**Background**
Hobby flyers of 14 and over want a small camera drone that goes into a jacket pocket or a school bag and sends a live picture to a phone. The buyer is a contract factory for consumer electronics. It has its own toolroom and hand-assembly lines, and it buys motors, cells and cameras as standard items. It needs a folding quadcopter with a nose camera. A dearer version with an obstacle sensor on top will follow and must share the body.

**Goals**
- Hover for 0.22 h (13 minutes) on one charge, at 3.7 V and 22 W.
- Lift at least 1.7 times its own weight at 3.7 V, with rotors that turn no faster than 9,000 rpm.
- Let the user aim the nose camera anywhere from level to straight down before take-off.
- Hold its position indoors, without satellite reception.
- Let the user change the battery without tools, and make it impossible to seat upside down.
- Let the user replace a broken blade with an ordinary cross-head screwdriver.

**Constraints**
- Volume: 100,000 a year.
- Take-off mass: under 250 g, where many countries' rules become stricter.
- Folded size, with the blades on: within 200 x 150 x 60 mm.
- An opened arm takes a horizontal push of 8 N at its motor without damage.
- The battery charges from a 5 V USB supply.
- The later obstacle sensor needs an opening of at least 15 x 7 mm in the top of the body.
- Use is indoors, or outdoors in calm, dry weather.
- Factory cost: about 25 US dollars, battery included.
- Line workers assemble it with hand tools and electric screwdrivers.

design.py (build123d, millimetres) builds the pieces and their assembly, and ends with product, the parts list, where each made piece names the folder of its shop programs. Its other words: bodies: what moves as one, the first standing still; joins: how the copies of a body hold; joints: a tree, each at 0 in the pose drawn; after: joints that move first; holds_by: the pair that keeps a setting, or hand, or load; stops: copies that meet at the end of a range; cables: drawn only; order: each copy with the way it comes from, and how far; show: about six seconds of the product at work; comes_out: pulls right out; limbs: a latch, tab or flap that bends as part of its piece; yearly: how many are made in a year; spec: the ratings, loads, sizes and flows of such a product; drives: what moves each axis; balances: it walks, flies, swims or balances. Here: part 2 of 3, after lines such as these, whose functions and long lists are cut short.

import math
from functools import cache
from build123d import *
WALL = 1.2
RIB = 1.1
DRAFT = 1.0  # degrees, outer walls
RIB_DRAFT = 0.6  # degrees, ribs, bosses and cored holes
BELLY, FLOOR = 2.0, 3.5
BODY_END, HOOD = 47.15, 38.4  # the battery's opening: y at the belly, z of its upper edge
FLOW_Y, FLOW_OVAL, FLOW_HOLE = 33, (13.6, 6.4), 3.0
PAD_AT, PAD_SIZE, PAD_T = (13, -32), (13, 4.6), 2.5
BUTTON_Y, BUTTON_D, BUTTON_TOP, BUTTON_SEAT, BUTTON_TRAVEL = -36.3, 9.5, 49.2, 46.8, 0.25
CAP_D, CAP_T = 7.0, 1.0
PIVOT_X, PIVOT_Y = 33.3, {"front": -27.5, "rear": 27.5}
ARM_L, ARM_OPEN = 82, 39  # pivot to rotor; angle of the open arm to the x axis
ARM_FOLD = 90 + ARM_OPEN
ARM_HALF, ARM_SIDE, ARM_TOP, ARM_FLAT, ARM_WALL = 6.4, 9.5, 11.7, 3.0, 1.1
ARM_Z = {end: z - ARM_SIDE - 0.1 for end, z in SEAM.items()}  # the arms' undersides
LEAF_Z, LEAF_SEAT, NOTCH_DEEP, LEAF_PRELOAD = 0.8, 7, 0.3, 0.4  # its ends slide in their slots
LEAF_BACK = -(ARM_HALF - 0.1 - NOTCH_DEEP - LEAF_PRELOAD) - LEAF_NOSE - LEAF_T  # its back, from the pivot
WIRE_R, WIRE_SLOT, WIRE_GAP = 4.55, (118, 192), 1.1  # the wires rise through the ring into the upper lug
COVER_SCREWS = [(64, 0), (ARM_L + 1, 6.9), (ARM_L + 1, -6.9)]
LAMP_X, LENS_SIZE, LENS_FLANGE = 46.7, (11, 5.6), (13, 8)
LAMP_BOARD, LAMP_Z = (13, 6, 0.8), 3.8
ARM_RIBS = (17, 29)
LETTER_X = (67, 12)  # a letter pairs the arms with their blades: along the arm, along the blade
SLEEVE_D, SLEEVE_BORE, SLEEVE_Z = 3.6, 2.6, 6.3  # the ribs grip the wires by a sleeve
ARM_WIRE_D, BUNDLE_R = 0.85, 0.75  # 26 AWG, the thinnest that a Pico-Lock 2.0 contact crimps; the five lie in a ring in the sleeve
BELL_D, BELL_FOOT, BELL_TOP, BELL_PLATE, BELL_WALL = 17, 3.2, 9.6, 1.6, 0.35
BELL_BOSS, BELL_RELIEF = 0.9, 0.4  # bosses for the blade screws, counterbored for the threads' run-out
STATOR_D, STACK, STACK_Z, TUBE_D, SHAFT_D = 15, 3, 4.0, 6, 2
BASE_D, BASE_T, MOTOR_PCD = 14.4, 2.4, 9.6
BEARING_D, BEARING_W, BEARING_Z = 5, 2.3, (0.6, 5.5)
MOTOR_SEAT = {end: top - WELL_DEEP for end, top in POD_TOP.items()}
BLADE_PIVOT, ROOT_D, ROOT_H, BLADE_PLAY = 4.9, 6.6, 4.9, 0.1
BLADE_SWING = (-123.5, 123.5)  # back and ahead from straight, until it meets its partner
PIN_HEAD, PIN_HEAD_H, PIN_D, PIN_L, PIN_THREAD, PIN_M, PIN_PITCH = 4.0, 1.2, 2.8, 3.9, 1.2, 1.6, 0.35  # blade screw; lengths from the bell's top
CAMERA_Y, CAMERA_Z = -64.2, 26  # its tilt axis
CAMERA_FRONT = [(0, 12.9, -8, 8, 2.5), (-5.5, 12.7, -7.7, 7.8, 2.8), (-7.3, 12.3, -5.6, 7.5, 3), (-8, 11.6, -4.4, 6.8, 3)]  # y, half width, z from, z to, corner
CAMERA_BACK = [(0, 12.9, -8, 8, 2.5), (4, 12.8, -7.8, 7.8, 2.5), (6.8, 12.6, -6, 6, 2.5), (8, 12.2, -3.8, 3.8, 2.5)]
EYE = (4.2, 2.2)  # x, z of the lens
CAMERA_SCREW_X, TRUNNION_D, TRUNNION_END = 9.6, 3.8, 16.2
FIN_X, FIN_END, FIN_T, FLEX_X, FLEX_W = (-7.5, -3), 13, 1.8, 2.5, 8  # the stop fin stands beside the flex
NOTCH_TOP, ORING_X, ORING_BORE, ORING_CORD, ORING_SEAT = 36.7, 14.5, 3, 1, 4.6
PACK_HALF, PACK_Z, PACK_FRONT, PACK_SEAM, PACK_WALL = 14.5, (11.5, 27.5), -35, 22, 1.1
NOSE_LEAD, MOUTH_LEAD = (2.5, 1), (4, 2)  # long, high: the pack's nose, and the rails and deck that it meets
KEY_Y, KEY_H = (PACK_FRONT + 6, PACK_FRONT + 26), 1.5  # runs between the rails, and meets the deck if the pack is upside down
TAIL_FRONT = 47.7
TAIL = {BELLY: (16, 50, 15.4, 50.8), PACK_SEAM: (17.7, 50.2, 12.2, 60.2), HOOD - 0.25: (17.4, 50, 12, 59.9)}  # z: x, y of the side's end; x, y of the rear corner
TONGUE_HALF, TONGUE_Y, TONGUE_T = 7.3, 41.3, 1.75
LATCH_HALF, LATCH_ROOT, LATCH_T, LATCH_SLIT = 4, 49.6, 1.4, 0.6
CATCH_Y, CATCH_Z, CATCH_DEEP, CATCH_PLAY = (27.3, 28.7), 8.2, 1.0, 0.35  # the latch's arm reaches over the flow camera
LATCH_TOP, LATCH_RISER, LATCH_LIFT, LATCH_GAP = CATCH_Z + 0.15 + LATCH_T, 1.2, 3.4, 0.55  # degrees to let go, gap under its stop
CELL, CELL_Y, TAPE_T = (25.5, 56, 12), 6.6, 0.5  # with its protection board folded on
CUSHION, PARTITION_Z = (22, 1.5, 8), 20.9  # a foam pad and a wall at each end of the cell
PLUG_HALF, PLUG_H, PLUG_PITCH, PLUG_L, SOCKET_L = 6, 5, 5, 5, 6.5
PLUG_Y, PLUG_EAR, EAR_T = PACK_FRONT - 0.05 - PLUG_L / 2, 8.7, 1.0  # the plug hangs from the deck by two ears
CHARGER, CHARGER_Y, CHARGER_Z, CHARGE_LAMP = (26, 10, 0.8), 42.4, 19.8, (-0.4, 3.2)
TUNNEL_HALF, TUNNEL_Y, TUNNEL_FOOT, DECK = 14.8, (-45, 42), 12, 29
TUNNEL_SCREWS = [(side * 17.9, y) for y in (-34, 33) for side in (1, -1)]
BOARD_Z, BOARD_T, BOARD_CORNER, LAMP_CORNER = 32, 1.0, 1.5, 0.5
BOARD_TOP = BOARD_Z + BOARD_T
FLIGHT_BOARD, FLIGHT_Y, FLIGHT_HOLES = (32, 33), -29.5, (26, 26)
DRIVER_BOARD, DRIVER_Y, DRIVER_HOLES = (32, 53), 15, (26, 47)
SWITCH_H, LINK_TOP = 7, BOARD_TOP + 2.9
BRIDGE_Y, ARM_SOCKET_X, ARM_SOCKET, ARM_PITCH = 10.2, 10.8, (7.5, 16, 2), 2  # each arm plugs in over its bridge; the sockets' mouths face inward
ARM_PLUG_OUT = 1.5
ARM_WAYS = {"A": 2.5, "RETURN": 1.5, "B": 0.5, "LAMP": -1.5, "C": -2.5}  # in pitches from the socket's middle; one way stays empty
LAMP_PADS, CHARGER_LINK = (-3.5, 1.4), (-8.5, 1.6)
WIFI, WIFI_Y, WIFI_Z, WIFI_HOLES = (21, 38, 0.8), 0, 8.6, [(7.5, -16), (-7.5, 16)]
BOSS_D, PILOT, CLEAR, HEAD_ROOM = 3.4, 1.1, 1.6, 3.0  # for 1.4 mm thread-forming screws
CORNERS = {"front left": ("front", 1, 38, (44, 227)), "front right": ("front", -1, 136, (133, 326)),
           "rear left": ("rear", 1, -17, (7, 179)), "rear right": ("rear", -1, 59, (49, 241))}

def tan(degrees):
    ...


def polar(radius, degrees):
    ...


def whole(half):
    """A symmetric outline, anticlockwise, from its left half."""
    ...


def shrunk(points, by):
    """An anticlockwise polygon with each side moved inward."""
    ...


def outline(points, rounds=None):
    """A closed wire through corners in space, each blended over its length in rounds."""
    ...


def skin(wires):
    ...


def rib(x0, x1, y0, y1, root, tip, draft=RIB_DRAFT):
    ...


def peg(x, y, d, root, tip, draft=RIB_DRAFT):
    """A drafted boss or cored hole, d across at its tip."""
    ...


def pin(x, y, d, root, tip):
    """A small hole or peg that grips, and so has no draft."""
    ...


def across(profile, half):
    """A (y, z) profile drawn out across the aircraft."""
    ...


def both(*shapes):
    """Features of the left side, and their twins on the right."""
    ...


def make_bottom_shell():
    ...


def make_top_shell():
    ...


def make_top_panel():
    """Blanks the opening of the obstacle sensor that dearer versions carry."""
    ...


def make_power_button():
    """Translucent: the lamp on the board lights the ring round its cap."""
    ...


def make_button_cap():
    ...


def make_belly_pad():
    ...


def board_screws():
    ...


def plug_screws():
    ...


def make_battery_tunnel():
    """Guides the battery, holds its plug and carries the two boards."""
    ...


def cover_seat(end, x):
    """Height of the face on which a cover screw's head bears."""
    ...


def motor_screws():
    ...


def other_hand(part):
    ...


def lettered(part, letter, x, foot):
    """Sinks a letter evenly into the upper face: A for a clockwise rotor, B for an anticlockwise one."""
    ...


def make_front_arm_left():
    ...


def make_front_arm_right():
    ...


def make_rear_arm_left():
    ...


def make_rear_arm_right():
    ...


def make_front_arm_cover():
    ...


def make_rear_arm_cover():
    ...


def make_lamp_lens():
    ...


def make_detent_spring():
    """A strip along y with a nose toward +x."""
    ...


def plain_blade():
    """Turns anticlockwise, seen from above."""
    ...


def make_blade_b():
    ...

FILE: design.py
def make_blade_a():
    """Turns clockwise."""
    return lettered(other_hand(plain_blade()), "A", LETTER_X[1], 0)


RECESS = [(x * c - y * s, x * s + y * c) for c, s in ((1, 0), (0, 1), (-1, 0), (0, -1)) for x, y in ((1.05, -0.25), (1.05, 0.25), (0.3, 0.3))]
RECESS_DEEP = 0.9  # the cross recess has straight walls


@cache
def make_blade_screw():
    """Its shoulder seats on the bell, so that the blade stays free."""
    with BuildPart() as screw:
        with BuildSketch(Plane.XZ) as half:
            Polygon((0, -PIN_THREAD), (PIN_M / 2 - 0.2, -PIN_THREAD), (PIN_M / 2, 0.2 - PIN_THREAD), (PIN_M / 2, BELL_BOSS), (PIN_D / 2, BELL_BOSS), (PIN_D / 2, PIN_L),
                    (PIN_HEAD / 2, PIN_L), (PIN_HEAD / 2, PIN_L + PIN_HEAD_H), (0, PIN_L + PIN_HEAD_H), align=None)
            fillet(half.vertices().group_by(Axis.Y)[-1].sort_by(Axis.X)[-1], 0.4)
        revolve(axis=Axis.Z)
        with BuildSketch(Plane.XY.offset(PIN_L + PIN_HEAD_H)):
            Polygon(*RECESS, align=None)
        extrude(amount=-RECESS_DEEP, mode=Mode.SUBTRACT)
    return screw.part


# ---------------------------------------------------------------- camera: its tilt axis is the x axis
def camera_skin(rows, inset=0):
    way, wires = math.copysign(1, rows[-1][0]), []
    for (y, half, low, high, corner), (sunk, share) in zip(rows, ((1, 1), (0.3, 1), (0.7, 0.9), (1, 0.6))):
        plan = shrunk([(-half, low), (half, low), (half, high), (-half, high)], inset * share)
        wires.append(outline([(x, y - way * inset * sunk, z) for x, z in plan], [corner - inset / 2] * 4))
    return skin(wires)


def along_y(x, z, d, root, tip, draft=RIB_DRAFT):
    return peg(x, -z, d, root, tip, draft).rotate(Axis.X, -90)


def half_trunnions(way):
    with BuildPart() as pins:
        Cylinder(TRUNNION_D / 2, 2 * TRUNNION_END, rotation=(0, 90, 0))
        chamfer(pins.edges().filter_by(GeomType.CIRCLE), 0.3)
        Box(2 * (CAMERA_FRONT[0][1] - 0.5), 6, 6, mode=Mode.SUBTRACT)
        add(both(ring(TRUNNION_D + 1, ORING_BORE, ORING_X - 0.7, ORING_X + 0.7).rotate(Axis.Y, 90)), mode=Mode.SUBTRACT)  # grooves of the friction rings
        split(bisect_by=Plane(origin=(0, 0, 0), z_dir=(0, way, 0)))
    return pins.part


@cache
def make_camera_front():
    face, middle = CAMERA_FRONT[-1][0], sum(CAMERA_FRONT[-1][2:4]) / 2
    with BuildPart() as front:
        add(camera_skin(CAMERA_FRONT))
        add(camera_skin(CAMERA_FRONT, WALL), mode=Mode.SUBTRACT)
        add(half_trunnions(-1))
        for side in (1, -1):  # screw bosses
            add([along_y(side * CAMERA_SCREW_X, 0, BOSS_D, face + 0.9, 0), across([(face + 1.6, -0.55), (-0.5, -0.5), (-0.5, 0.5), (face + 1.6, 0.55)], 0.8).translate((side * 11.4, 0, 0))])
            add(pin(side * CAMERA_SCREW_X, 0, PILOT, 1, -4.4).rotate(Axis.X, -90), mode=Mode.SUBTRACT)
        add([along_y(*EYE, 3.2, face - 1, face + 2), along_y(*EYE, 5.6, face - 1, face + 0.2, 30)], mode=Mode.SUBTRACT)
        with BuildSketch(Plane.XZ.offset(-face - 0.1)):  # curved ribs
            for radius in (12.8, 11.7, 10.6, 9.5, 8.4):
                with Locations((1.5, middle)):
                    Circle(radius)
                    Circle(radius - 0.6, mode=Mode.SUBTRACT)
            with Locations((-7.8, middle)):
                RectangleRounded(7.4, 10, 2.4, mode=Mode.INTERSECT)
        extrude(amount=0.4)
    return front.part


def camera_screw_rooms():
    return [along_y(side * CAMERA_SCREW_X, 0, HEAD_ROOM - 0.1, 9, WALL) for side in (1, -1)]


@cache
def make_camera_back():
    """. Its fin meets the stops at both ends of the tilt."""
    back = CAMERA_BACK[-1][0]
    with BuildPart() as half:
        add(camera_skin(CAMERA_BACK))
        add(camera_skin(CAMERA_BACK, WALL), mode=Mode.SUBTRACT)
        add(half_trunnions(1))
        add([along_y(side * CAMERA_SCREW_X, 0, HEAD_ROOM + 1.8, back - 0.5, 0) for side in (1, -1)])
        add([*camera_screw_rooms(), *[along_y(side * CAMERA_SCREW_X, 0, CLEAR, 2, -1) for side in (1, -1)]], mode=Mode.SUBTRACT)
        add(rib(*FIN_X, -FIN_T / 2, FIN_T / 2, back - 0.5, FIN_END).rotate(Axis.X, -90))
        with BuildSketch(Plane.XZ.offset(-back)):  # slot for the flex
            with Locations((FLEX_X, 2.6)):
                SlotOverall(FLEX_W + 0.6, 1.1)
        extrude(amount=WALL + 0.4, mode=Mode.SUBTRACT)
    return half.part


# ---------------------------------------------------------------- battery
@cache
def pack_skin(upper, inset=0):
    """Half of the battery case with its tail, from the seam up or down."""
    way, far = (1, HOOD - 0.25) if upper else (-1, BELLY)
    wires = []
    for z, shift, lean, rounds in ((PACK_SEAM, -way * inset, 0, 1), (far, -way * inset * (1 if upper else TONGUE_T / PACK_WALL), 0.2, 0.6)):
        x, y, rear_x, rear_y = TAIL[z]
        plan = whole([(x, TAIL_FRONT + lean), (x - 0.05, y), (rear_x, rear_y)])
        if inset:  # the tail's corner is too short to be drawn in as it is
            plan = whole([(x - inset, TAIL_FRONT + lean + inset), (x - inset - 0.05, y - inset * 0.3 + (0 if upper or z != far else 0.1)), (rear_x - inset * 0.7, rear_y - inset * (1 if upper else 1.4 if z != far else 0.65))])
        wires.append(outline([(*p, z + shift) for p in plan], [0.3, rounds, rounds, rounds, rounds, 0.3]))
    half, foot = PACK_HALF - inset, PACK_Z[upper] - way * inset
    nose, (lead, drop) = PACK_FRONT + inset, NOSE_LEAD
    levels = ((PACK_SEAM - way * inset, nose), (foot - way * (drop - 0.3 * inset), nose), (foot, nose + lead - 0.7 * inset))
    with BuildPart() as case:
        add(skin(wires))
        add(skin([outline([(*p, z) for p in shrunk(whole([(half, front), (half, TAIL_FRONT + 0.6 + 2 * inset)]), max(0, way * (z - PACK_SEAM)) * tan(DRAFT))], [1.5 - inset, 0.1, 0.1, 1.5 - inset])
                  for z, front in levels]))
    return case.part


def pack_windows(way):
    """Openings at the seam, for the power socket and the charging socket."""
    root = PACK_SEAM - way
    return [rib(-PLUG_HALF - 0.1, PLUG_HALF + 0.1, PACK_FRONT - 1, PACK_FRONT + 5, root, PACK_SEAM + way * (PLUG_H / 2 + 0.05), 3),
            rib(PACK_HALF - 1.6, PACK_HALF + 1, CHARGER_Y - 4.2, CHARGER_Y + 3.9, root, PACK_SEAM + way * 1.7, 3)]


def pack_step(play=0):
    """The lap along both sides of the seam, which locates the lid."""
    face = PACK_HALF - PACK_WALL
    return both(rib(face - play, face + 0.4 + play, PACK_FRONT + 9 - play, CHARGER_Y - 6 + play, PACK_SEAM - 0.3, PACK_SEAM + 0.4 + play, 5))


def cell_end(way):
    return CELL_Y + way * CELL[1] / 2


def latch_way():
    """The window in the case's floor through which the mould forms the latch."""
    return rib(-TONGUE_HALF - 0.2, TONGUE_HALF + 0.2, TONGUE_Y + LATCH_RISER, LATCH_ROOT, PACK_Z[0] + 2, BELLY + TONGUE_T, 3)


@cache
def make_battery_base():
    under, barb, tab = LATCH_TOP - LATCH_T, CATCH_Y[0] - CATCH_PLAY, BELLY + TONGUE_T - LATCH_T
    with BuildPart() as room:
        add(pack_skin(False, PACK_WALL))
        add(rib(-PACK_HALF, PACK_HALF, PACK_FRONT + 2.5, PACK_FRONT + 2.5 + RIB, 10, PACK_SEAM - 0.5), mode=Mode.SUBTRACT)  # behind the socket's flange
        for way in (1, -1):  # walls at the cell's ends
            face = cell_end(way) + way * CUSHION[1]
            add(rib(-PACK_HALF, PACK_HALF, face + way * 0.1, face + way * (0.1 + RIB), 10, PARTITION_Z), mode=Mode.SUBTRACT)
        add(both(rib(9, PACK_HALF, CHARGER_Y - 2, CHARGER_Y - 2 + RIB, 10, CHARGER_Z), rib(9, PACK_HALF, CHARGER_Y + 2.4, CHARGER_Y + 2.4 + RIB, 10, CHARGER_Z)), mode=Mode.SUBTRACT)  # carry the charger
    with BuildPart() as base:
        add(pack_skin(False))
        add(room.part, mode=Mode.SUBTRACT)
        for y in (PACK_FRONT + 3, PACK_FRONT + 7):  # pegs that locate the lid
            add(both(rib(PACK_HALF - 2.6, PACK_HALF - PACK_WALL - 0.15, y - 0.6, y + 0.6, PACK_Z[0] + 0.5, PACK_SEAM + 2), rib(PACK_HALF - 2, PACK_HALF - 0.6, y - 0.5, y + 0.5, PACK_Z[0] + 0.5, PACK_SEAM)))
        add([*pack_step(), rib(-WALL / 2, WALL / 2, *KEY_Y, PACK_Z[0] + 0.5, PACK_Z[0] - KEY_H)])
        add([*pack_windows(-1), latch_way()], mode=Mode.SUBTRACT)
        with BuildSketch(Plane.XY.offset(BELLY)):  # tongue
            with Locations((0, (TONGUE_Y + LATCH_ROOT) / 2)):
                RectangleRounded(2 * TONGUE_HALF, LATCH_ROOT - TONGUE_Y, 1.2)
        extrude(amount=TONGUE_T)
        with BuildSketch(Plane.XY.offset(BELLY)):  # slits beside the latch
            with Locations((0, LATCH_ROOT - 6)), GridLocations(2 * LATCH_HALF + LATCH_SLIT, 0, 2, 1):
                Rectangle(LATCH_SLIT, 12)
        extrude(amount=TONGUE_T, mode=Mode.SUBTRACT)
        add(rib(-LATCH_HALF - 0.2, LATCH_HALF + 0.2, TONGUE_Y - 1, LATCH_ROOT, BELLY - 0.1, tab, 5), mode=Mode.SUBTRACT)  # sunk, so that a landing doesn't press it
        add([rib(-3.2, 3.2, TONGUE_Y + 1.1 + 1.4 * k, TONGUE_Y + 1.7 + 1.4 * k, tab + 0.1, BELLY + 0.05, 10) for k in range(5)])  # grip
        add(across([(TONGUE_Y + LATCH_RISER, tab + 0.5), (TONGUE_Y + LATCH_RISER - 0.1, LATCH_TOP), (barb - 2.2, LATCH_TOP), (barb - 2.2, under + 0.2), (barb - 0.5, CATCH_Z - CATCH_DEEP),
                    (barb, CATCH_Z - CATCH_DEEP), (barb, under), (TONGUE_Y - 0.1, under), (TONGUE_Y, tab + 0.5)], LATCH_HALF))  # arm and barb
        add(rib(-LATCH_HALF, LATCH_HALF, TONGUE_Y - 0.6, TONGUE_Y + 0.6, PACK_Z[0] + 0.5, LATCH_TOP + LATCH_GAP))  # stop against a hard push
    return base.part


@cache
def make_battery_lid():
    with BuildPart() as lid:
        add(pack_skin(True))
        add([pack_skin(True, PACK_WALL), *pack_windows(1), *pack_step(0.05)], mode=Mode.SUBTRACT)
        add(peg(CHARGE_LAMP[0], CHARGER_Y + CHARGE_LAMP[1], 1.6, PACK_Z[1] - PACK_WALL, PACK_Z[1], 3), mode=Mode.SUBTRACT)  # shows the charging lamp
    return lid.part


# ---------------------------------------------------------------- bare boards
def bare_board(size, thickness, holes=None, corner=BOARD_CORNER):
    with BuildPart() as board:
        with BuildSketch():
            RectangleRounded(size[0], size[1], corner)
            if holes:
                with GridLocations(*holes, 2, 2):
                    Circle(CLEAR / 2, mode=Mode.SUBTRACT)
        extrude(amount=thickness)
    return board.part


def make_flight_board():
    return bare_board(FLIGHT_BOARD, BOARD_T, FLIGHT_HOLES)


def make_driver_board():
    return bare_board(DRIVER_BOARD, BOARD_T, DRIVER_HOLES)


def make_lamp_board():
    return bare_board(LAMP_BOARD, LAMP_BOARD[2], corner=LAMP_CORNER)


def make_charger_board():
    return bare_board(CHARGER, CHARGER[2], corner=LAMP_CORNER)


# ---------------------------------------------------------------- bought parts
UP, DOWN = (Align.CENTER, Align.CENTER, Align.MIN), (Align.CENTER, Align.CENTER, Align.MAX)


def ring(outer, inner, z0, z1):
    with BuildPart() as part:
        with BuildSketch(Plane.XY.offset(z0)):
            Circle(outer / 2)
            Circle(inner / 2, mode=Mode.SUBTRACT)
        extrude(amount=z1 - z0)
    return part.part


def make_motor_base():
    with BuildPart() as base:
        with BuildSketch():
            Circle(BASE_D / 2)
            with PolarLocations(BASE_D / 2, 3, 60):
                Circle(3.6, mode=Mode.SUBTRACT)
            with Locations(*motor_screws()):
                Circle(0.8, mode=Mode.SUBTRACT)
        extrude(amount=BASE_T)
        Cylinder(TUBE_D / 2, BEARING_Z[1] + BEARING_W, align=UP)
        Cylinder(BEARING_D / 2, BEARING_Z[0] + BEARING_W, align=UP, mode=Mode.SUBTRACT)
        Cylinder(BEARING_D / 2 - 0.5, BELL_TOP, align=UP, mode=Mode.SUBTRACT)
        with Locations((0, 0, BEARING_Z[1])):
            Cylinder(BEARING_D / 2, BEARING_W, align=UP, mode=Mode.SUBTRACT)
    return base.part


def make_stator_core():
    with BuildPart() as core:
        with BuildSketch(Plane.XY.offset(STACK_Z)):
            Circle(STATOR_D / 2)
            Circle(STATOR_D / 2 - 0.6, mode=Mode.SUBTRACT)
            with PolarLocations(STATOR_D / 2, 9, 20):
                Rectangle(2, 1, mode=Mode.SUBTRACT)
            with PolarLocations(5.2, 9):
                Rectangle(3.8, 1.1)
            Circle(3.7)
            Circle(TUBE_D / 2, mode=Mode.SUBTRACT)
        extrude(amount=STACK)
    return core.part


def make_stator_windings():
    with BuildPart() as coil:
        with BuildSketch(Plane.YZ.offset(4)):
            with Locations((0, STACK_Z + STACK / 2)):
                RectangleRounded(2.7, STACK + 1.6, 1)
                Rectangle(1.1, STACK, mode=Mode.SUBTRACT)
        extrude(amount=2.6)
    with BuildPart() as windings:
        with PolarLocations(0, 9):
            add(coil.part)
        add(ring(9.4, 7.6, STACK_Z - 1.1, STACK_Z - 0.5))  # wires from coil to coil
    return windings.part


def make_rotor_magnets():
    with BuildPart() as magnets:
        with BuildSketch(Plane.XY.offset(STACK_Z - 0.3)):
            Circle(BELL_D / 2 - BELL_WALL)
            with PolarLocations(STATOR_D / 2, 12):
                Rectangle(0.9, 0.6, mode=Mode.SUBTRACT)
            Circle(STATOR_D / 2 + 0.15, mode=Mode.SUBTRACT)
        extrude(amount=STACK + 0.6)
    return magnets.part


def make_motor_bell():
    with BuildPart() as bell:
        with Locations((0, 0, BELL_FOOT)):
            Cylinder(BELL_D / 2, BELL_TOP - BELL_FOOT, align=UP)
            fillet(bell.edges().sort_by(Axis.Z)[-1], 0.5)
            Cylinder(BELL_D / 2 - BELL_WALL, BELL_TOP - BELL_FOOT - BELL_PLATE, align=UP, mode=Mode.SUBTRACT)
        with BuildSketch(Plane.XY.offset(BELL_TOP)) as windows:
            Circle(6.9)
            Circle(3, mode=Mode.SUBTRACT)
            Rectangle(20, 3.6, mode=Mode.SUBTRACT)
            Rectangle(2.4, 20, mode=Mode.SUBTRACT)
            fillet(windows.vertices().filter_by(lambda v: math.hypot(v.X, v.Y) > 5), 1)
            Circle(SHAFT_D / 2)
        extrude(amount=-BELL_PLATE, mode=Mode.SUBTRACT)
        with Locations((BLADE_PIVOT, 0, BELL_TOP), (-BLADE_PIVOT, 0, BELL_TOP)):
            Cylinder(PIN_D / 2, BELL_BOSS, align=UP)
            with Locations((0, 0, BELL_BOSS)):
                CounterBoreHole(PIN_M / 2, PIN_M / 2 + 0.08, BELL_RELIEF, BELL_BOSS + BELL_PLATE)
    return bell.part


def make_motor_shaft():
    with BuildPart() as shaft:
        with Locations((0, 0, -0.4)):
            Cylinder(SHAFT_D / 2, BELL_TOP + 0.6, align=UP)
        chamfer(shaft.edges().filter_by(GeomType.CIRCLE), 0.15)
        add(ring(3, 1.5, BEARING_Z[0] - 0.45, BEARING_Z[0] - 0.05), mode=Mode.SUBTRACT)
        add(ring(2.8, 1, BEARING_Z[1] + BEARING_W + 0.05, BELL_TOP - BELL_PLATE))
    return shaft.part


def make_shaft_clip():
    with BuildPart() as clip:
        add(ring(3.6, 1.5, BEARING_Z[0] - 0.45, BEARING_Z[0] - 0.05))
        with Locations((1.5, 0, 0)):
            Box(2, 1.2, 2, mode=Mode.SUBTRACT)
    return clip.part


def make_motor_bearing():
    with BuildPart() as bearing:
        add(ring(BEARING_D, SHAFT_D, 0, BEARING_W))
        add([ring(4.2, 2.8, z, z + 0.2) for z in (0, BEARING_W - 0.2)], mode=Mode.SUBTRACT)
    return bearing.part


def pan_screw(d, length, head, high, point):
    with BuildPart() as screw:
        with BuildSketch(Plane.XZ) as half:
            Polygon((0, -length), (d / 2 - min(point, 0.4 * d), -length), (d / 2, point - length), (d / 2, 0), (head / 2, 0), (head / 2, high), (0, high), align=None)
            fillet(half.vertices().group_by(Axis.Y)[-1].sort_by(Axis.X)[-1], high / 2)
        revolve(axis=Axis.Z)
        with Locations((0, 0, high)):
            Box(head / 2, 0.35, high, mode=Mode.SUBTRACT)
            Box(0.35, head / 2, high, mode=Mode.SUBTRACT)
    return screw.part


def make_small_screw():
    return pan_screw(1.4, 5, 2.7, 1.16, 1.12)


def make_hinge_screw():
    return pan_screw(1.7, 14, 3.2, 1.41, 1.36)


def make_motor_screw():
    return pan_screw(1.6, 3, 3.2, 1.3, 0.2)


def make_wire_sleeve():
    return ring(SLEEVE_D, SLEEVE_BORE, ARM_RIBS[0] - 2, ARM_RIBS[1] + 2)


def make_friction_ring():
    with BuildPart() as oring:
        Torus((ORING_BORE + ORING_CORD) / 2, ORING_CORD / 2)
    return oring.part


def camera_module(size, holder, barrel):
    """Lens toward +z, the holder's face on z = 0."""
    with BuildPart() as module:
        with Locations((0, 0, -holder)):
            Box(size, size, holder, align=UP)
        with Locations((0, 0, -holder - 0.8)):
            Box(size + 0.4, size + 0.4, 0.8, align=UP)
        Cylinder(1.4, barrel, align=UP)
        with Locations((0, 0, barrel - 0.4)):
            Cone(0.6, 1.1, 0.4, align=UP, mode=Mode.SUBTRACT)
    return module.part


def make_front_camera_module():
    return camera_module(6.5, 4.6, 0.8)


def make_flow_camera_module():
    return camera_module(7.6, 2.6, 0.9)


def make_wifi_module():
    with BuildPart() as module:
        with BuildSketch():
            RectangleRounded(WIFI[0], WIFI[1], 1)
            with Locations(*WIFI_HOLES):
                Circle(CLEAR / 2, mode=Mode.SUBTRACT)
        extrude(amount=WIFI[2])
        Box(17, 20, 1.6, align=DOWN)  # the shield faces the open grooves
        with Locations((-2, -16.5), (2, 16.5)):
            Box(10, 3.5, 1.2, align=DOWN)  # sockets of the cameras' flexes
    return module.part


def make_power_switch():
    with BuildPart() as switch:
        Box(6, 6, 3.5, align=UP)
        with GridLocations(7, 4.5, 2, 2):
            Box(2, 0.7, 0.3, align=UP)
        with Locations((0, 0, 2.5 - BUTTON_TRAVEL)):
            Cylinder(1.8, 2, align=UP, mode=Mode.SUBTRACT)
    return switch.part


def make_switch_plunger():
    with BuildPart() as plunger:
        with Locations((0, 0, 2.5)):
            Cylinder(1.75, SWITCH_H - 2.5, align=UP)
    return plunger.part


def make_battery_plug():
    """Hangs through the deck by its ears; its blades point to +y, its leads leave over the deck."""
    foot = PACK_SEAM - PLUG_H / 2
    with BuildPart() as plug:
        with Locations((0, PLUG_Y, foot)):
            Box(2 * PLUG_HALF, PLUG_L, DECK + 2.4 - foot, align=UP)
        with BuildSketch(Plane.XY.offset(DECK)):
            with Locations((0, PLUG_Y)):
                RectangleRounded(2 * PLUG_EAR + 3.6, PLUG_L, 1.5)
            with Locations(*plug_screws()):
                Circle(CLEAR / 2, mode=Mode.SUBTRACT)
        extrude(amount=EAR_T)
        with Locations((0, PLUG_Y + PLUG_L, PACK_SEAM)), GridLocations(PLUG_PITCH, 0, 2, 1):
            Box(0.8, PLUG_L, 3)
    return plug.part


def make_battery_socket():
    with BuildPart() as socket:
        with Locations((0, PACK_FRONT, PACK_SEAM)):
            Box(2 * PLUG_HALF, SOCKET_L, PLUG_H, align=(Align.CENTER, Align.MIN, Align.CENTER))
            with Locations((0, 1.85, 0)):
                Box(2 * PLUG_HALF + 3, 1.1, PLUG_H)
            with Locations((PLUG_PITCH / 2, 2.5, 0), (-PLUG_PITCH / 2, 2.5, 0)):
                Box(0.85, 5.6, 3.6, mode=Mode.SUBTRACT)
    return socket.part


def make_arm_socket():
    """Its mouth faces -x; the plug's latches click into the windows in its sides."""
    deep, wide, high = ARM_SOCKET
    with BuildPart() as socket:
        Box(deep, wide, high, align=UP)
        with Locations((-1.5, 0, 0.2)):
            Box(deep, wide - 1.6, high - 0.4, align=UP, mode=Mode.SUBTRACT)
            with Locations((1.5, 0, 0)):
                Box(1.6, wide, high - 0.4, align=UP, mode=Mode.SUBTRACT)
    return socket.part


def make_arm_plug():
    """As it sits in its socket."""
    deep, wide, high = ARM_SOCKET
    nose, heel_x, side = deep / 2 - 1.55, -deep / 2 - ARM_PLUG_OUT, wide / 2 - 0.85
    with BuildPart() as plug:
        with BuildSketch(Plane.XY.offset(0.25)):
            Polygon((heel_x, 0), (nose, 0), (nose, side - 1), (heel_x + 0.8, side - 1), (heel_x + 0.8, side - 0.45), (0.7, side - 0.45), (0.7, side - 0.1), (-0.5, side + 0.4),
                    (-0.75, side + 0.4), (-0.75, side), (heel_x, side), align=None)
            mirror(about=Plane.XZ)
        extrude(amount=high - 0.5)
    return plug.part


def make_cell_cushion():
    with BuildPart() as cushion:
        Box(*CUSHION, align=UP)
    return cushion.part


def make_cell():
    with BuildPart() as cell:
        Box(*CELL, align=UP)
        fillet(cell.edges().filter_by(Axis.Y), 2)
    return cell.part


def make_cell_tape():
    with BuildPart() as tape:
        with BuildSketch():
            RectangleRounded(18, 40, 2)
        extrude(amount=TAPE_T)
    return tape.part


# ---------------------------------------------------------------- places
FLIP = Rot(180, 0, 0)


def arm_place(corner):
    end, side = CORNERS[corner][:2]
    bearing = math.copysign(ARM_OPEN, PIVOT_Y[end])
    return Location((side * PIVOT_X, PIVOT_Y[end], ARM_Z[end]), (0, 0, bearing if side > 0 else 180 - bearing))


def motor_place(corner):
    return arm_place(corner) * Pos(ARM_L, 0, MOTOR_SEAT[CORNERS[corner][0]])


def rotor_place(corner):
    return Location(motor_place(corner).position, (0, 0, CORNERS[corner][2]))


def blade_place(corner, k):
    return Location((rotor_place(corner) * Pos(BLADE_PIVOT * (1 - 2 * k), 0, BELL_TOP)).position, (0, 0, CORNERS[corner][3][k]))


def leaf_place(corner):
    end, side = CORNERS[corner][:2]
    return Location((side * (PIVOT_X + LEAF_BACK), PIVOT_Y[end], ARM_Z[end] + LEAF_Z), (0, 0, 90 - 90 * side))


def socket_place(corner):
    end, side = CORNERS[corner][:2]
    return Location((side * ARM_SOCKET_X, DRIVER_Y + math.copysign(BRIDGE_Y, PIVOT_Y[end]), BOARD_TOP), (0, 0, 90 - 90 * side))


CAMERA = Pos(0, CAMERA_Y, CAMERA_Z)
SWITCH = Pos(0, BUTTON_Y, BOARD_TOP)
FRONT, REAR = list(CORNERS)[:2], list(CORNERS)[2:]
CLOCKWISE, ANTICLOCKWISE = ["front left", "rear right"], ["front right", "rear left"]

if __name__ == "__main__":
    small_screw, hinge_screw, motor_screw, lamp_board, blade_a = make_small_screw(), make_hinge_screw(), make_motor_screw(), make_lamp_board(), make_blade_a()
    base, core, windings, bearing, sleeve = make_motor_base(), make_stator_core(), make_stator_windings(), make_motor_bearing(), make_wire_sleeve()
    bell, magnets, shaft, clip, friction_ring = make_motor_bell(), make_rotor_magnets(), make_motor_shaft(), make_shaft_clip(), make_friction_ring()
    arm_socket, arm_plug, cushion = make_arm_socket(), make_arm_plug(), make_cell_cushion()
    assembly = Compound(children=[
        Location() * make_bottom_shell(),  # Bottom shell-1
        Location() * make_top_shell(),  # Top shell-1
        Location() * make_top_panel(),  # Top panel-1
        Location() * make_battery_tunnel(),  # Battery tunnel-1
        *[Pos(side * PAD_AT[0], PAD_AT[1], 0) * make_belly_pad() for side in (1, -1)],  # Belly pad
        Pos(0, BUTTON_Y, 0) * make_power_button(),  # Power button-1
        Pos(0, BUTTON_Y, BUTTON_TOP - CAP_T) * make_button_cap(),  # Button cap-1
        SWITCH * make_power_switch(),  # Power switch-1
        SWITCH * make_switch_plunger(),  # Switch plunger-1
        Pos(0, FLIGHT_Y, BOARD_Z) * make_flight_board(),  # Flight board-1
        Location((0, DRIVER_Y, BOARD_TOP), (0, 180, 0)) * make_driver_board(),  # Driver board-1
        *[socket_place(corner) * arm_socket for corner in CORNERS],  # Arm socket
        *[socket_place(corner) * arm_plug for corner in CORNERS],  # Arm plug
        Pos(0, WIFI_Y, WIFI_Z) * make_wifi_module(),  # WiFi module-1

        Pos(0, FLOW_Y, FLOOR) * FLIP * make_flow_camera_module(),  # Flow camera module-1
        Location() * make_battery_plug(),  # Battery plug-1
        CAMERA * make_camera_front(),  # Camera front-1
        CAMERA * make_camera_back(),  # Camera back-1
        CAMERA * Location((EYE[0], CAMERA_FRONT[-1][0] + WALL, EYE[1]), (90, 0, 0)) * make_front_camera_module(),  # Front camera module-1
        *[CAMERA * Location((side * ORING_X, 0, 0), (0, 90, 0)) * friction_ring for side in (1, -1)],  # Friction ring
        Location() * make_battery_base(),  # Battery base-1
        Location() * make_battery_lid(),  # Battery lid-1
        Location() * make_battery_socket(),  # Battery socket-1
        Pos(0, CELL_Y, PACK_Z[0] + PACK_WALL) * make_cell_tape(),  # Cell tape-1
        Pos(0, CELL_Y, PACK_Z[0] + PACK_WALL + TAPE_T) * make_cell(),  # Battery cell-1
        *[Pos(0, cell_end(way) + way * CUSHION[1] / 2, PARTITION_Z - CUSHION[2]) * cushion for way in (-1, 1)],  # Cell cushion
        Pos(0, CHARGER_Y, CHARGER_Z) * make_charger_board(),  # Charger board-1
        arm_place("front left") * make_front_arm_left(),  # Front arm left-1
        arm_place("front right") * make_front_arm_right(),  # Front arm right-1
        arm_place("rear left") * make_rear_arm_left(),  # Rear arm left-1
        arm_place("rear right") * make_rear_arm_right(),  # Rear arm right-1
        *[arm_place(corner) * make_front_arm_cover() for corner in FRONT],  # Front arm cover
        *[arm_place(corner) * make_rear_arm_cover() for corner in REAR],  # Rear arm cover
        *[arm_place(corner) * Pos(LAMP_X, 0, 0) * make_lamp_lens() for corner in FRONT],  # Green lens
        *[arm_place(corner) * Pos(LAMP_X, 0, 0) * make_lamp_lens() for corner in REAR],  # Red lens
        *[arm_place(corner) * Pos(LAMP_X, 0, LAMP_Z + LAMP_BOARD[2]) * FLIP * lamp_board for corner in CORNERS],  # Lamp board
        *[arm_place(corner) * Location((0, 0, SLEEVE_Z), (0, 90, 0)) * sleeve for corner in CORNERS],  # Wire sleeve
        *[leaf_place(corner) * make_detent_spring() for corner in CORNERS],  # Detent spring
        *[motor_place(corner) * base for corner in CORNERS],  # Motor base
        *[motor_place(corner) * core for corner in CORNERS],  # Motor stator
        *[motor_place(corner) * windings for corner in CORNERS],  # Motor windings
        *[motor_place(corner) * Pos(0, 0, z) * bearing for corner in CORNERS for z in BEARING_Z],  # Motor bearing
        *[rotor_place(corner) * bell for corner in CORNERS],  # Motor bell
        *[rotor_place(corner) * magnets for corner in CORNERS],  # Motor magnets
        *[rotor_place(corner) * shaft for corner in CORNERS],  # Motor shaft
        *[rotor_place(corner) * clip for corner in CORNERS],  # Motor clip
        *[blade_place(corner, k) * blade_a for corner in CLOCKWISE for k in (0, 1)],  # Propeller blade A
        *[blade_place(corner, k) * make_blade_b() for corner in ANTICLOCKWISE for k in (0, 1)],  # Propeller blade B
        *[blade_place(corner, k) * make_blade_screw() for corner in CORNERS for k in (0, 1)],  # Blade screw
        *[motor_place(corner) * Pos(x, y, -ARM_WALL) * FLIP * motor_screw for corner in CORNERS for x, y in motor_screws()],  # Motor screw
        *[arm_place(corner) * Pos(x, y, cover_seat(CORNERS[corner][0], x)) * FLIP * small_screw for corner in CORNERS for x, y in COVER_SCREWS],  # Cover screw
        *[arm_place(corner) * Pos(0, 0, -WALL) * FLIP * hinge_screw for corner in CORNERS],  # Hinge screw
        *[Pos(x, y, TUNNEL_FOOT + WALL) * small_screw for x, y in TUNNEL_SCREWS],  # Tunnel screw
        *[Pos(x, y, DECK + EAR_T) * small_screw for x, y in plug_screws()],  # Plug screw
        *[Pos(x, y, BOARD_TOP) * small_screw for x, y in board_screws()],  # Board screw
        *[Pos(x, WIFI_Y + y, WIFI_Z + WIFI[2]) * small_screw for x, y in WIFI_HOLES],  # Module screw
        *[CAMERA * Location((side * CAMERA_SCREW_X, WALL, 0), (-90, 0, 0)) * small_screw for side in (1, -1)],  # Camera screw
    ])


# ---------------------------------------------------------------- product
def xyz(place, *point):
    return [round(v, 2) for v in (place * Pos(*point)).position]


def copies(name, first, count=1):
    return [f"{name}-{first + k}" for k in range(count)]


def names(n, corner):
    """The copies at one corner."""
    end, side = CORNERS[corner][:2]
    twin, hand = 1 if side > 0 else 2, CLOCKWISE if corner in CLOCKWISE else ANTICLOCKWISE
    return dict(arm=f"{end.title()} arm {corner.split()[1]}-1", cover=f"{end.title()} arm cover-{twin}", lens=f"{'Green' if end == 'front' else 'Red'} lens-{twin}",
                lamp=f"Lamp board-{n + 1}", sleeve=f"Wire sleeve-{n + 1}", spring=f"Detent spring-{n + 1}", socket=f"Arm socket-{n + 1}", plug=f"Arm plug-{n + 1}",
                stator=[f"Motor {part}-{n + 1}" for part in ("base", "stator", "windings")] + copies("Motor bearing", 2 * n + 1, 2),
                rotor=[f"Motor {part}-{n + 1}" for part in ("bell", "magnets", "shaft", "clip")],
                blades=copies(f"Propeller blade {'A' if hand is CLOCKWISE else 'B'}", 2 * hand.index(corner) + 1, 2), blade_screws=copies("Blade screw", 2 * n + 1, 2),
                motor_screws=copies("Motor screw", 3 * n + 1, 3), cover_screws=copies("Cover screw", 3 * n + 1, 3))


AT = {corner: names(n, corner) for n, corner in enumerate(CORNERS)}
SLATE, GRAPHITE, SMOKE = "#56666c plastic", "#4d5660 plastic", "#8f8272 plastic"
MOTOR = "brushless outrunner motor 1503, 4000 KV, 0.2 ohm, 3.7 V 5 A, shaft 2, with two M1.6 blade bosses"
TACT_SWITCH = "tactile switch 6 x 6 x 7, surface mount, 1.6 N"
ABOVE, BELOW = [0, 0, 1], [0, 0, -1]


def made(folder, material, finish, **more):
    return {"folder": folder, "material": material, "finish": finish, **more}


def bought(name, material, finish, grams, **more):
    return {"bought": name, "material": material, "finish": finish, "grams": grams, **more}


def put(*what, way=ABOVE, travel=20):
    return {"put": list(what), "from": way, "travel": travel}


def spin_axis(corner):
    return BELOW if corner in CLOCKWISE else ABOVE


def turned(corner, bearing, since):
    """The turn from one bearing to another, counted the way that this corner's rotor runs."""
    return round((spin_axis(corner)[2] * (bearing - since) + 180) % 360 - 180, 1)


def blade_lead(corner, k):
    """How far a blade stands ahead of straight."""
    return turned(corner, CORNERS[corner][3][k], CORNERS[corner][2] + 180 * k)


def stowed(corner):
    """Rotor and blades as they are laid for folding: side by side, along the front arms and ahead of the rear ones."""
    end, side, screws = CORNERS[corner][:3]
    hand = 1 if corner in CLOCKWISE else -1  # the way this arm folds
    arm_bearing = math.degrees(math.atan2(math.copysign(tan(ARM_OPEN), PIVOT_Y[end]), side))
    lie = arm_bearing + (180 + hand * 14 if end == "front" else -hand * 25)
    rotor = turned(corner, lie - 90 * spin_axis(corner)[2], screws)
    return {f"{corner} rotor": rotor, f"{corner} blade 1": 90 - blade_lead(corner, 0), f"{corner} blade 2": -90 - blade_lead(corner, 1)}


def before_folding(corner):
    """The front arms fold first."""
    ahead = corner.replace("rear", "front")
    return {**stowed(ahead), **({f"{ahead} fold": ARM_FOLD, **stowed(corner)} if corner in REAR else {})}


def cable(d, colour, *stretches):
    """A cable through points (x, y, z) or (x, y, z, direction), given body by body."""
    points = [(body, Vector(*p[:3]), p[3:]) for body, run in stretches for p in run]
    through = []
    for k, (body, p, given) in enumerate(points):
        way = Vector(*given[0]) if given else (points[k + 1][1] - p).normalized() + (p - points[k - 1][1]).normalized()
        through.append([body, [round(v, 2) for v in p], [round(v, 3) for v in way.normalized()]])
    return {"d": d, "finish": f"{colour} plastic", "through": through}


def arm_wires(corner):
    end, side = CORNERS[corner][:2]
    hand, place, seat, fold = 1 if corner in CLOCKWISE else -1, arm_place(corner), MOTOR_SEAT[end], -math.copysign(1, PIVOT_Y[end])

    def on_arm(x, y, z, way=None):
        point = xyz(place, x, hand * y, z)
        return (*point, tuple(Vector(xyz(place, x + way[0], hand * (y + way[1]), z + way[2])) - Vector(point))) if way else point

    wires, back, level, loop = [], ARM_SOCKET_X - ARM_SOCKET[0] / 2 - ARM_PLUG_OUT, BOARD_TOP + ARM_SOCKET[2] / 2, 2.8
    for n, way in enumerate(("A", "B", "C", "LAMP", "RETURN")):
        low, rise, lane = 6 - 0.9 * n, 130 + 12 * n, 0.9 * (n - 1)
        if n < 3:  # from the windings down through the pod, round the screw's boss, over the lamp board
            run = [(ARM_L - 4.6, lane, seat + 2.9, (-0.5, 0, -1)), (ARM_L - 5.7, lane, seat - 0.5, (-0.2, 0, -1))]
            run += [(ARM_L - 9, lane + 0.6, 4.4, (-1, 0.3, 0))] if end == "front" else [(ARM_L - 6, lane, 11, (0, 0, -1)), (ARM_L - 11, lane + 1, 5.2, (-1, 0.3, -0.1))]
            run += [(COVER_SCREWS[0][0], 3.5 + lane, 5, (-1, 0, 0)), (LAMP_X + 6, lane, 6.6, (-1, 0, 0))]
            bundle = polar(BUNDLE_R, 162 - 72 * n)
        else:
            lane = LAMP_PADS[1] * (2 * n - 7)
            run = [(LAMP_X + LAMP_PADS[0], hand * lane, LAMP_Z + LAMP_BOARD[2], (-1, 0, 0.7)), (LAMP_X - 8, hand * lane, 5.4, (-1, 0, 0))]
            bundle = polar(BUNDLE_R, 270 + math.copysign(36, hand * lane))
        run += [(x, bundle[0], SLEEVE_Z + bundle[1], (-1, 0, 0)) for x in (ARM_RIBS[1] + 2, ARM_RIBS[0] - 2)]
        run += [(4, WIRE_R - 0.2, low, (-1, 0.1, 0)), (*polar(WIRE_R, 90), low, (-1, 0, 0))]
        if rise > 150:
            run += [(*polar(WIRE_R, rise - 42), low + 0.1, (*polar(1, rise + 48), 0.1))]
        run += [(*polar(WIRE_R, rise - 12), low + 1.1, (*polar(1, rise + 78), 1.1)), (*polar(WIRE_R, rise), ARM_SIDE + 0.3, (0, 0, 1))]
        y, z, plug_y = PIVOT_Y[end] + fold * (3.4 - 0.9 * n), ARM_Z[end] + 12.8, socket_place(corner).position.Y - side * ARM_WAYS[way] * ARM_PITCH
        inside = [(PIVOT_X - 8, y, z, (-1, 0, 0))]
        if end == "front":
            inside += [(18.3 - 0.9 * n, -18, z + 0.4, (-0.3, 1, 0)), (16.2 - 0.9 * n, plug_y - 5, z - 1.4, (-0.1, 1, 0))]
        else:
            inside += [(PIVOT_X - 11.3, y, z + 0.1, (-1, 0, 0.1)), (19, (3 * y + plug_y) / 4, z + 4, (0, (plug_y - y) / 12, 1)), (19.2, plug_y, BOARD_TOP, (0, 0, 1)), (13, plug_y, level + 2 * loop, (-1, 0, 0))]
        inside += [(back, plug_y, level + 2 * loop, (-1, 0, 0)), (back - loop, plug_y, level + loop, (0, 0, -1)), (back, plug_y, level, (1, 0, 0))]  # over the socket and round into the plug
        inside = [(side * x, y, z, (side * heading[0], *heading[1:])) for x, y, z, heading in inside]
        wires.append(cable(ARM_WIRE_D, ("black", "white", "blue", "red", "black")[n], (f"{corner} arm", [on_arm(*p) for p in run]), ("frame", inside)))
    return wires


product = {
    "name": "Folding camera quadcopter drone",
    "yearly": 100000,
    "balances": True,
    "pieces": {
        "Bottom shell": made("bottom_shell", "ABS", SLATE),
        "Top shell": made("top_shell", "ABS", SLATE),
        "Top panel": made("top_panel", "ABS", SLATE),
        "Battery tunnel": made("battery_tunnel", "ABS", GRAPHITE),
        "Belly pad": made("belly_pad", "rubber EPDM", "dark grey rubber"),
        "Power button": made("power_button", "PC", "white plastic"),
        "Button cap": made("button_cap", "ABS", "#7d878c plastic"),
        "Camera front": made("camera_front", "ABS", "#45484c plastic"),
        "Camera back": made("camera_back", "ABS", "#45484c plastic"),
        "Battery base": made("battery_base", "ABS", "#5f656b plastic"),
        "Battery lid": made("battery_lid", "ABS", "#5f656b plastic"),
        "Front arm left": made("front_arm_left", "ABS", GRAPHITE),
        "Front arm right": made("front_arm_right", "ABS", GRAPHITE),
        "Rear arm left": made("rear_arm_left", "ABS", GRAPHITE),
        "Rear arm right": made("rear_arm_right", "ABS", GRAPHITE),
        "Front arm cover": made("front_arm_cover", "ABS", GRAPHITE),
        "Rear arm cover": made("rear_arm_cover", "ABS", GRAPHITE),
        "Green lens": made("lamp_lens", "PC", "#1fb864 plastic"),
        "Red lens": made("lamp_lens", "PC", "#b8452f plastic"),
        "Detent spring": made("detent_spring", "stainless spring steel 301", "stainless steel", flexible=True),
        "Propeller blade A": made("blade_a", "PA6", SMOKE),
        "Propeller blade B": made("blade_b", "PA6", SMOKE),
        "Blade screw": made("blade_screw", "cold-heading steel C10C", "nickel", threads=[{"male": True, "d": PIN_M, "pitch": PIN_PITCH, "from": [0, 0, BELL_BOSS], "to": [0, 0, -PIN_THREAD]}]),
        "Flight board": made("flight_board", "FR4", "blue"),
        "Driver board": made("driver_board", "FR4", "blue"),
        "Lamp board": made("lamp_board", "FR4", "white"),
        "Charger board": made("charger_board", "FR4", "green"),
        "Motor base": bought(MOTOR, "aluminium", "black anodised", 0.7, threads=[{"male": False, "d": 1.6, "pitch": 0.35, "from": [x, y, 0], "to": [x, y, BASE_T]} for x, y in motor_screws()]),
        "Motor stator": bought(MOTOR, "electrical steel", "dark grey steel", 1.6),
        "Motor windings": bought(MOTOR, "copper", "copper", 1.5),
        "Motor bearing": bought(MOTOR, "bearing steel", "steel", 0.2),
        "Motor bell": bought(MOTOR, "steel", "#ddd2bb nickel", 2.3, threads=[{"male": False, "d": PIN_M, "pitch": PIN_PITCH, "from": [x, 0, BELL_TOP + BELL_BOSS - BELL_RELIEF], "to": [x, 0, BELL_TOP - BELL_PLATE]} for x in (BLADE_PIVOT, -BLADE_PIVOT)]),
        "Motor magnets": bought(MOTOR, "neodymium magnet", "nickel", 0.6),
        "Motor shaft": bought(MOTOR, "hardened steel", "steel", 0.25),
        "Motor clip": bought(MOTOR, "spring steel", "blackened steel", 0.02),
        "Power switch": bought(TACT_SWITCH, "pa6", "black plastic", 0.25),
        "Switch plunger": bought(TACT_SWITCH, "pom", "grey plastic", 0.06),
        "WiFi module": bought("5 GHz WiFi video and optical flow module, 3.7 V 1.2 W", "FR4", "green", 4.5),
        "Front camera module": bought("1080p camera module with lens and flex", "plastic and glass", "black plastic", 0.8),
        "Flow camera module": bought("720p optical flow camera module with lens and flex", "plastic and glass", "black plastic", 0.6),
        "Arm socket": bought("Molex Pico-Lock 2.0 socket, 6 ways, right angle, surface mount, 5 A a way", "nylon and plated bronze", "black plastic", 0.35),
        "Arm plug": bought("Molex Pico-Lock 2.0 plug, 6 ways, keyed, with crimp contacts, 5 A a way", "nylon and plated bronze", "white plastic", 0.2),
        "Battery plug": bought("2-pole blade battery plug with screw ears, 5 mm pitch, 20 A", "nylon and plated brass", "black plastic", 1.3),
        "Battery socket": bought("2-pole blade battery socket, 5 mm pitch, 20 A", "nylon and plated bronze", "black plastic", 0.7),
        "Battery cell": bought("lithium polymer pouch cell 122553, 3.7 V 1.6 Ah, 25 C, with protection board and 10k thermistor", "foil pouch, lithium polymer", "silver foil", 35),
        "Cell tape": bought("double-sided foam tape 18 x 40 x 0.5", "foam", "black foam", 0.1),
        "Cell cushion": bought("self-adhesive foam pad 22 x 8 x 1.5", "foam", "black foam", 0.05),
        "Wire sleeve": bought("neoprene cable sleeve 2.6 x 3.6, 16 long", "rubber CR", "black rubber", 0.1),
        "Friction ring": {"bought": "ORING 3x1"},
        "Motor screw": {"bought": "ISO7045 M1.6x3"},
        "Hinge screw": {"bought": "TAPPING 1.7x14", "finish": "blackened steel"},
        **{f"{what} screw": {"bought": "TAPPING 1.4x5", "finish": "blackened steel"} for what in ("Cover", "Tunnel", "Plug", "Board", "Module", "Camera")},
    },
    "bodies": {
        "frame": ["Bottom shell-1"],
        "camera": ["Camera front-1", "Camera back-1", "Front camera module-1", *copies("Camera screw", 1, 2), *copies("Friction ring", 1, 2)],
        "battery": ["Battery base-1", "Battery lid-1", "Battery socket-1", "Cell tape-1", "Battery cell-1", *copies("Cell cushion", 1, 2), "Charger board-1"],
        "button": ["Power button-1", "Button cap-1", "Switch plunger-1"],
        **{f"{corner} arm": [at["arm"], at["cover"], at["lens"], at["lamp"], at["sleeve"], *at["stator"], *at["motor_screws"], *at["cover_screws"]] for corner, at in AT.items()},
        **{f"{corner} rotor": [*at["rotor"], *at["blade_screws"]] for corner, at in AT.items()},
        **{f"{corner} blade {k + 1}": [at["blades"][k]] for corner, at in AT.items() for k in (0, 1)},
    },
    "joins": [
        *[[pad, "Bottom shell-1", "glue"] for pad in copies("Belly pad", 1, 2)],
        ["Flow camera module-1", "Bottom shell-1", "glue"],
        ["Front camera module-1", "Camera front-1", "glue"],
        ["Top panel-1", "Top shell-1", "snap"],
        ["Button cap-1", "Power button-1", "glue"],
        ["Power switch-1", "Flight board-1", "solder"],
        ["Battery lid-1", "Battery base-1", "glue"],
        ["Cell tape-1", "Battery base-1", "glue"],
        ["Battery cell-1", "Cell tape-1", "glue"],
        *[[cushion, "Battery base-1", "glue"] for cushion in copies("Cell cushion", 1, 2)],
        ["Charger board-1", "Battery base-1", "glue"],
        *[[at["socket"], "Driver board-1", "solder"] for at in AT.values()],
        *[[at["plug"], at["socket"], "snap"] for at in AT.values()],
        *[[at["cover"], at["arm"], "press"] for at in AT.values()],  # by its four pegs
        *[[at["lamp"], at["arm"], "glue"] for at in AT.values()],
        *[[at["sleeve"], at["arm"], "glue"] for at in AT.values()],
        *[[at["lens"], at["cover"], "glue"] for at in AT.values()],
        *[[screw, at["rotor"][0], "glue"] for at in AT.values() for screw in at["blade_screws"]],  # thread lock that a driver undoes
        *[[screw, at["stator"][0], "glue"] for at in AT.values() for screw in at["motor_screws"]],  # thread lock that a driver undoes
    ],
    "joints": [
        # Each spring is drawn unbent, 0.4 into its notch; the arm's ring bends it 0.3 further between the two notches
        *[{"name": f"{corner} fold", "type": "hinge", "on": "frame", "moves": f"{corner} arm", "at": xyz(arm_place(corner), 0, 0, 0), "axis": ABOVE if corner in CLOCKWISE else BELOW,
           "range": [0, ARM_FOLD], "holds_by": [at["spring"], at["arm"]], "after": before_folding(corner)} for corner, at in AT.items()],
        *[{"name": f"{corner} rotor", "type": "hinge", "on": f"{corner} arm", "moves": f"{corner} rotor", "at": xyz(motor_place(corner), 0, 0, STACK_Z), "axis": spin_axis(corner)} for corner in AT],
        *[{"name": f"{corner} blade {k + 1}", "type": "hinge", "on": f"{corner} rotor", "moves": f"{corner} blade {k + 1}", "at": xyz(blade_place(corner, k), 0, 0, ROOT_H / 2),
           "axis": spin_axis(corner), "range": [limit - blade_lead(corner, k) for limit in BLADE_SWING], "holds_by": "load"} for corner in AT for k in (0, 1)],
        # The camera is aimed by hand before the flight, and stays by friction
        {"name": "camera tilt", "type": "hinge", "on": "frame", "moves": "camera", "at": [0, CAMERA_Y, CAMERA_Z], "axis": [1, 0, 0], "range": [0, 90], "holds_by": ["Friction ring-1", "Bottom shell-1"]},
        {"name": "battery", "type": "slide", "on": "frame", "moves": "battery", "at": [0, CELL_Y, PACK_SEAM], "axis": [0, 1, 0], "range": [0, 85], "comes_out": True,
         "after": {"latch": LATCH_LIFT}, "holds_by": ["Battery base-1", "Bottom shell-1"]},  # the latch's barb behind its catch
        {"name": "power button", "type": "slide", "on": "frame", "moves": "button", "at": [0, BUTTON_Y, BUTTON_TOP], "axis": BELOW, "range": [0, BUTTON_TRAVEL], "holds_by": ["Switch plunger-1", "Power switch-1"]},
    ],
    "limbs": [{"name": "latch", "of": "Battery base-1", "box": [[-LATCH_HALF - 0.3, CATCH_Y[0] - 3, 1], [LATCH_HALF + 0.3, LATCH_ROOT, LATCH_TOP + 0.2]], "at": [0, LATCH_ROOT, BELLY + TONGUE_T - LATCH_T / 2], "axis": [-1, 0, 0], "range": [0, LATCH_LIFT]}],
    "stops": [
        *[{"joint": f"{corner} fold", "at": end, "between": [at["arm"], "Bottom shell-1"]} for corner, at in AT.items() for end in (0, ARM_FOLD)],
        {"joint": "camera tilt", "at": 0, "between": ["Camera back-1", "Bottom shell-1"]},
        {"joint": "camera tilt", "at": 90, "between": ["Camera back-1", "Top shell-1"]},
        {"joint": "battery", "at": 0, "between": ["Battery socket-1", "Battery plug-1"]},
        {"joint": "power button", "at": BUTTON_TRAVEL, "between": ["Switch plunger-1", "Power switch-1"]},
    ],
    # The rotors hover at 5900 rpm and 4.5 mN m. They reach 9000 rpm and their peak torque on a full cell, and 8200 rpm at 3.7 V, where they lift nearly twice the weight
    "drives": [{"joint": f"{corner} rotor", "by": [at["stator"][1], at["rotor"][1]], "rated": 0.006, "peak": 0.01, "speed": 9000 * 6, "brake": False} for corner, at in AT.items()],
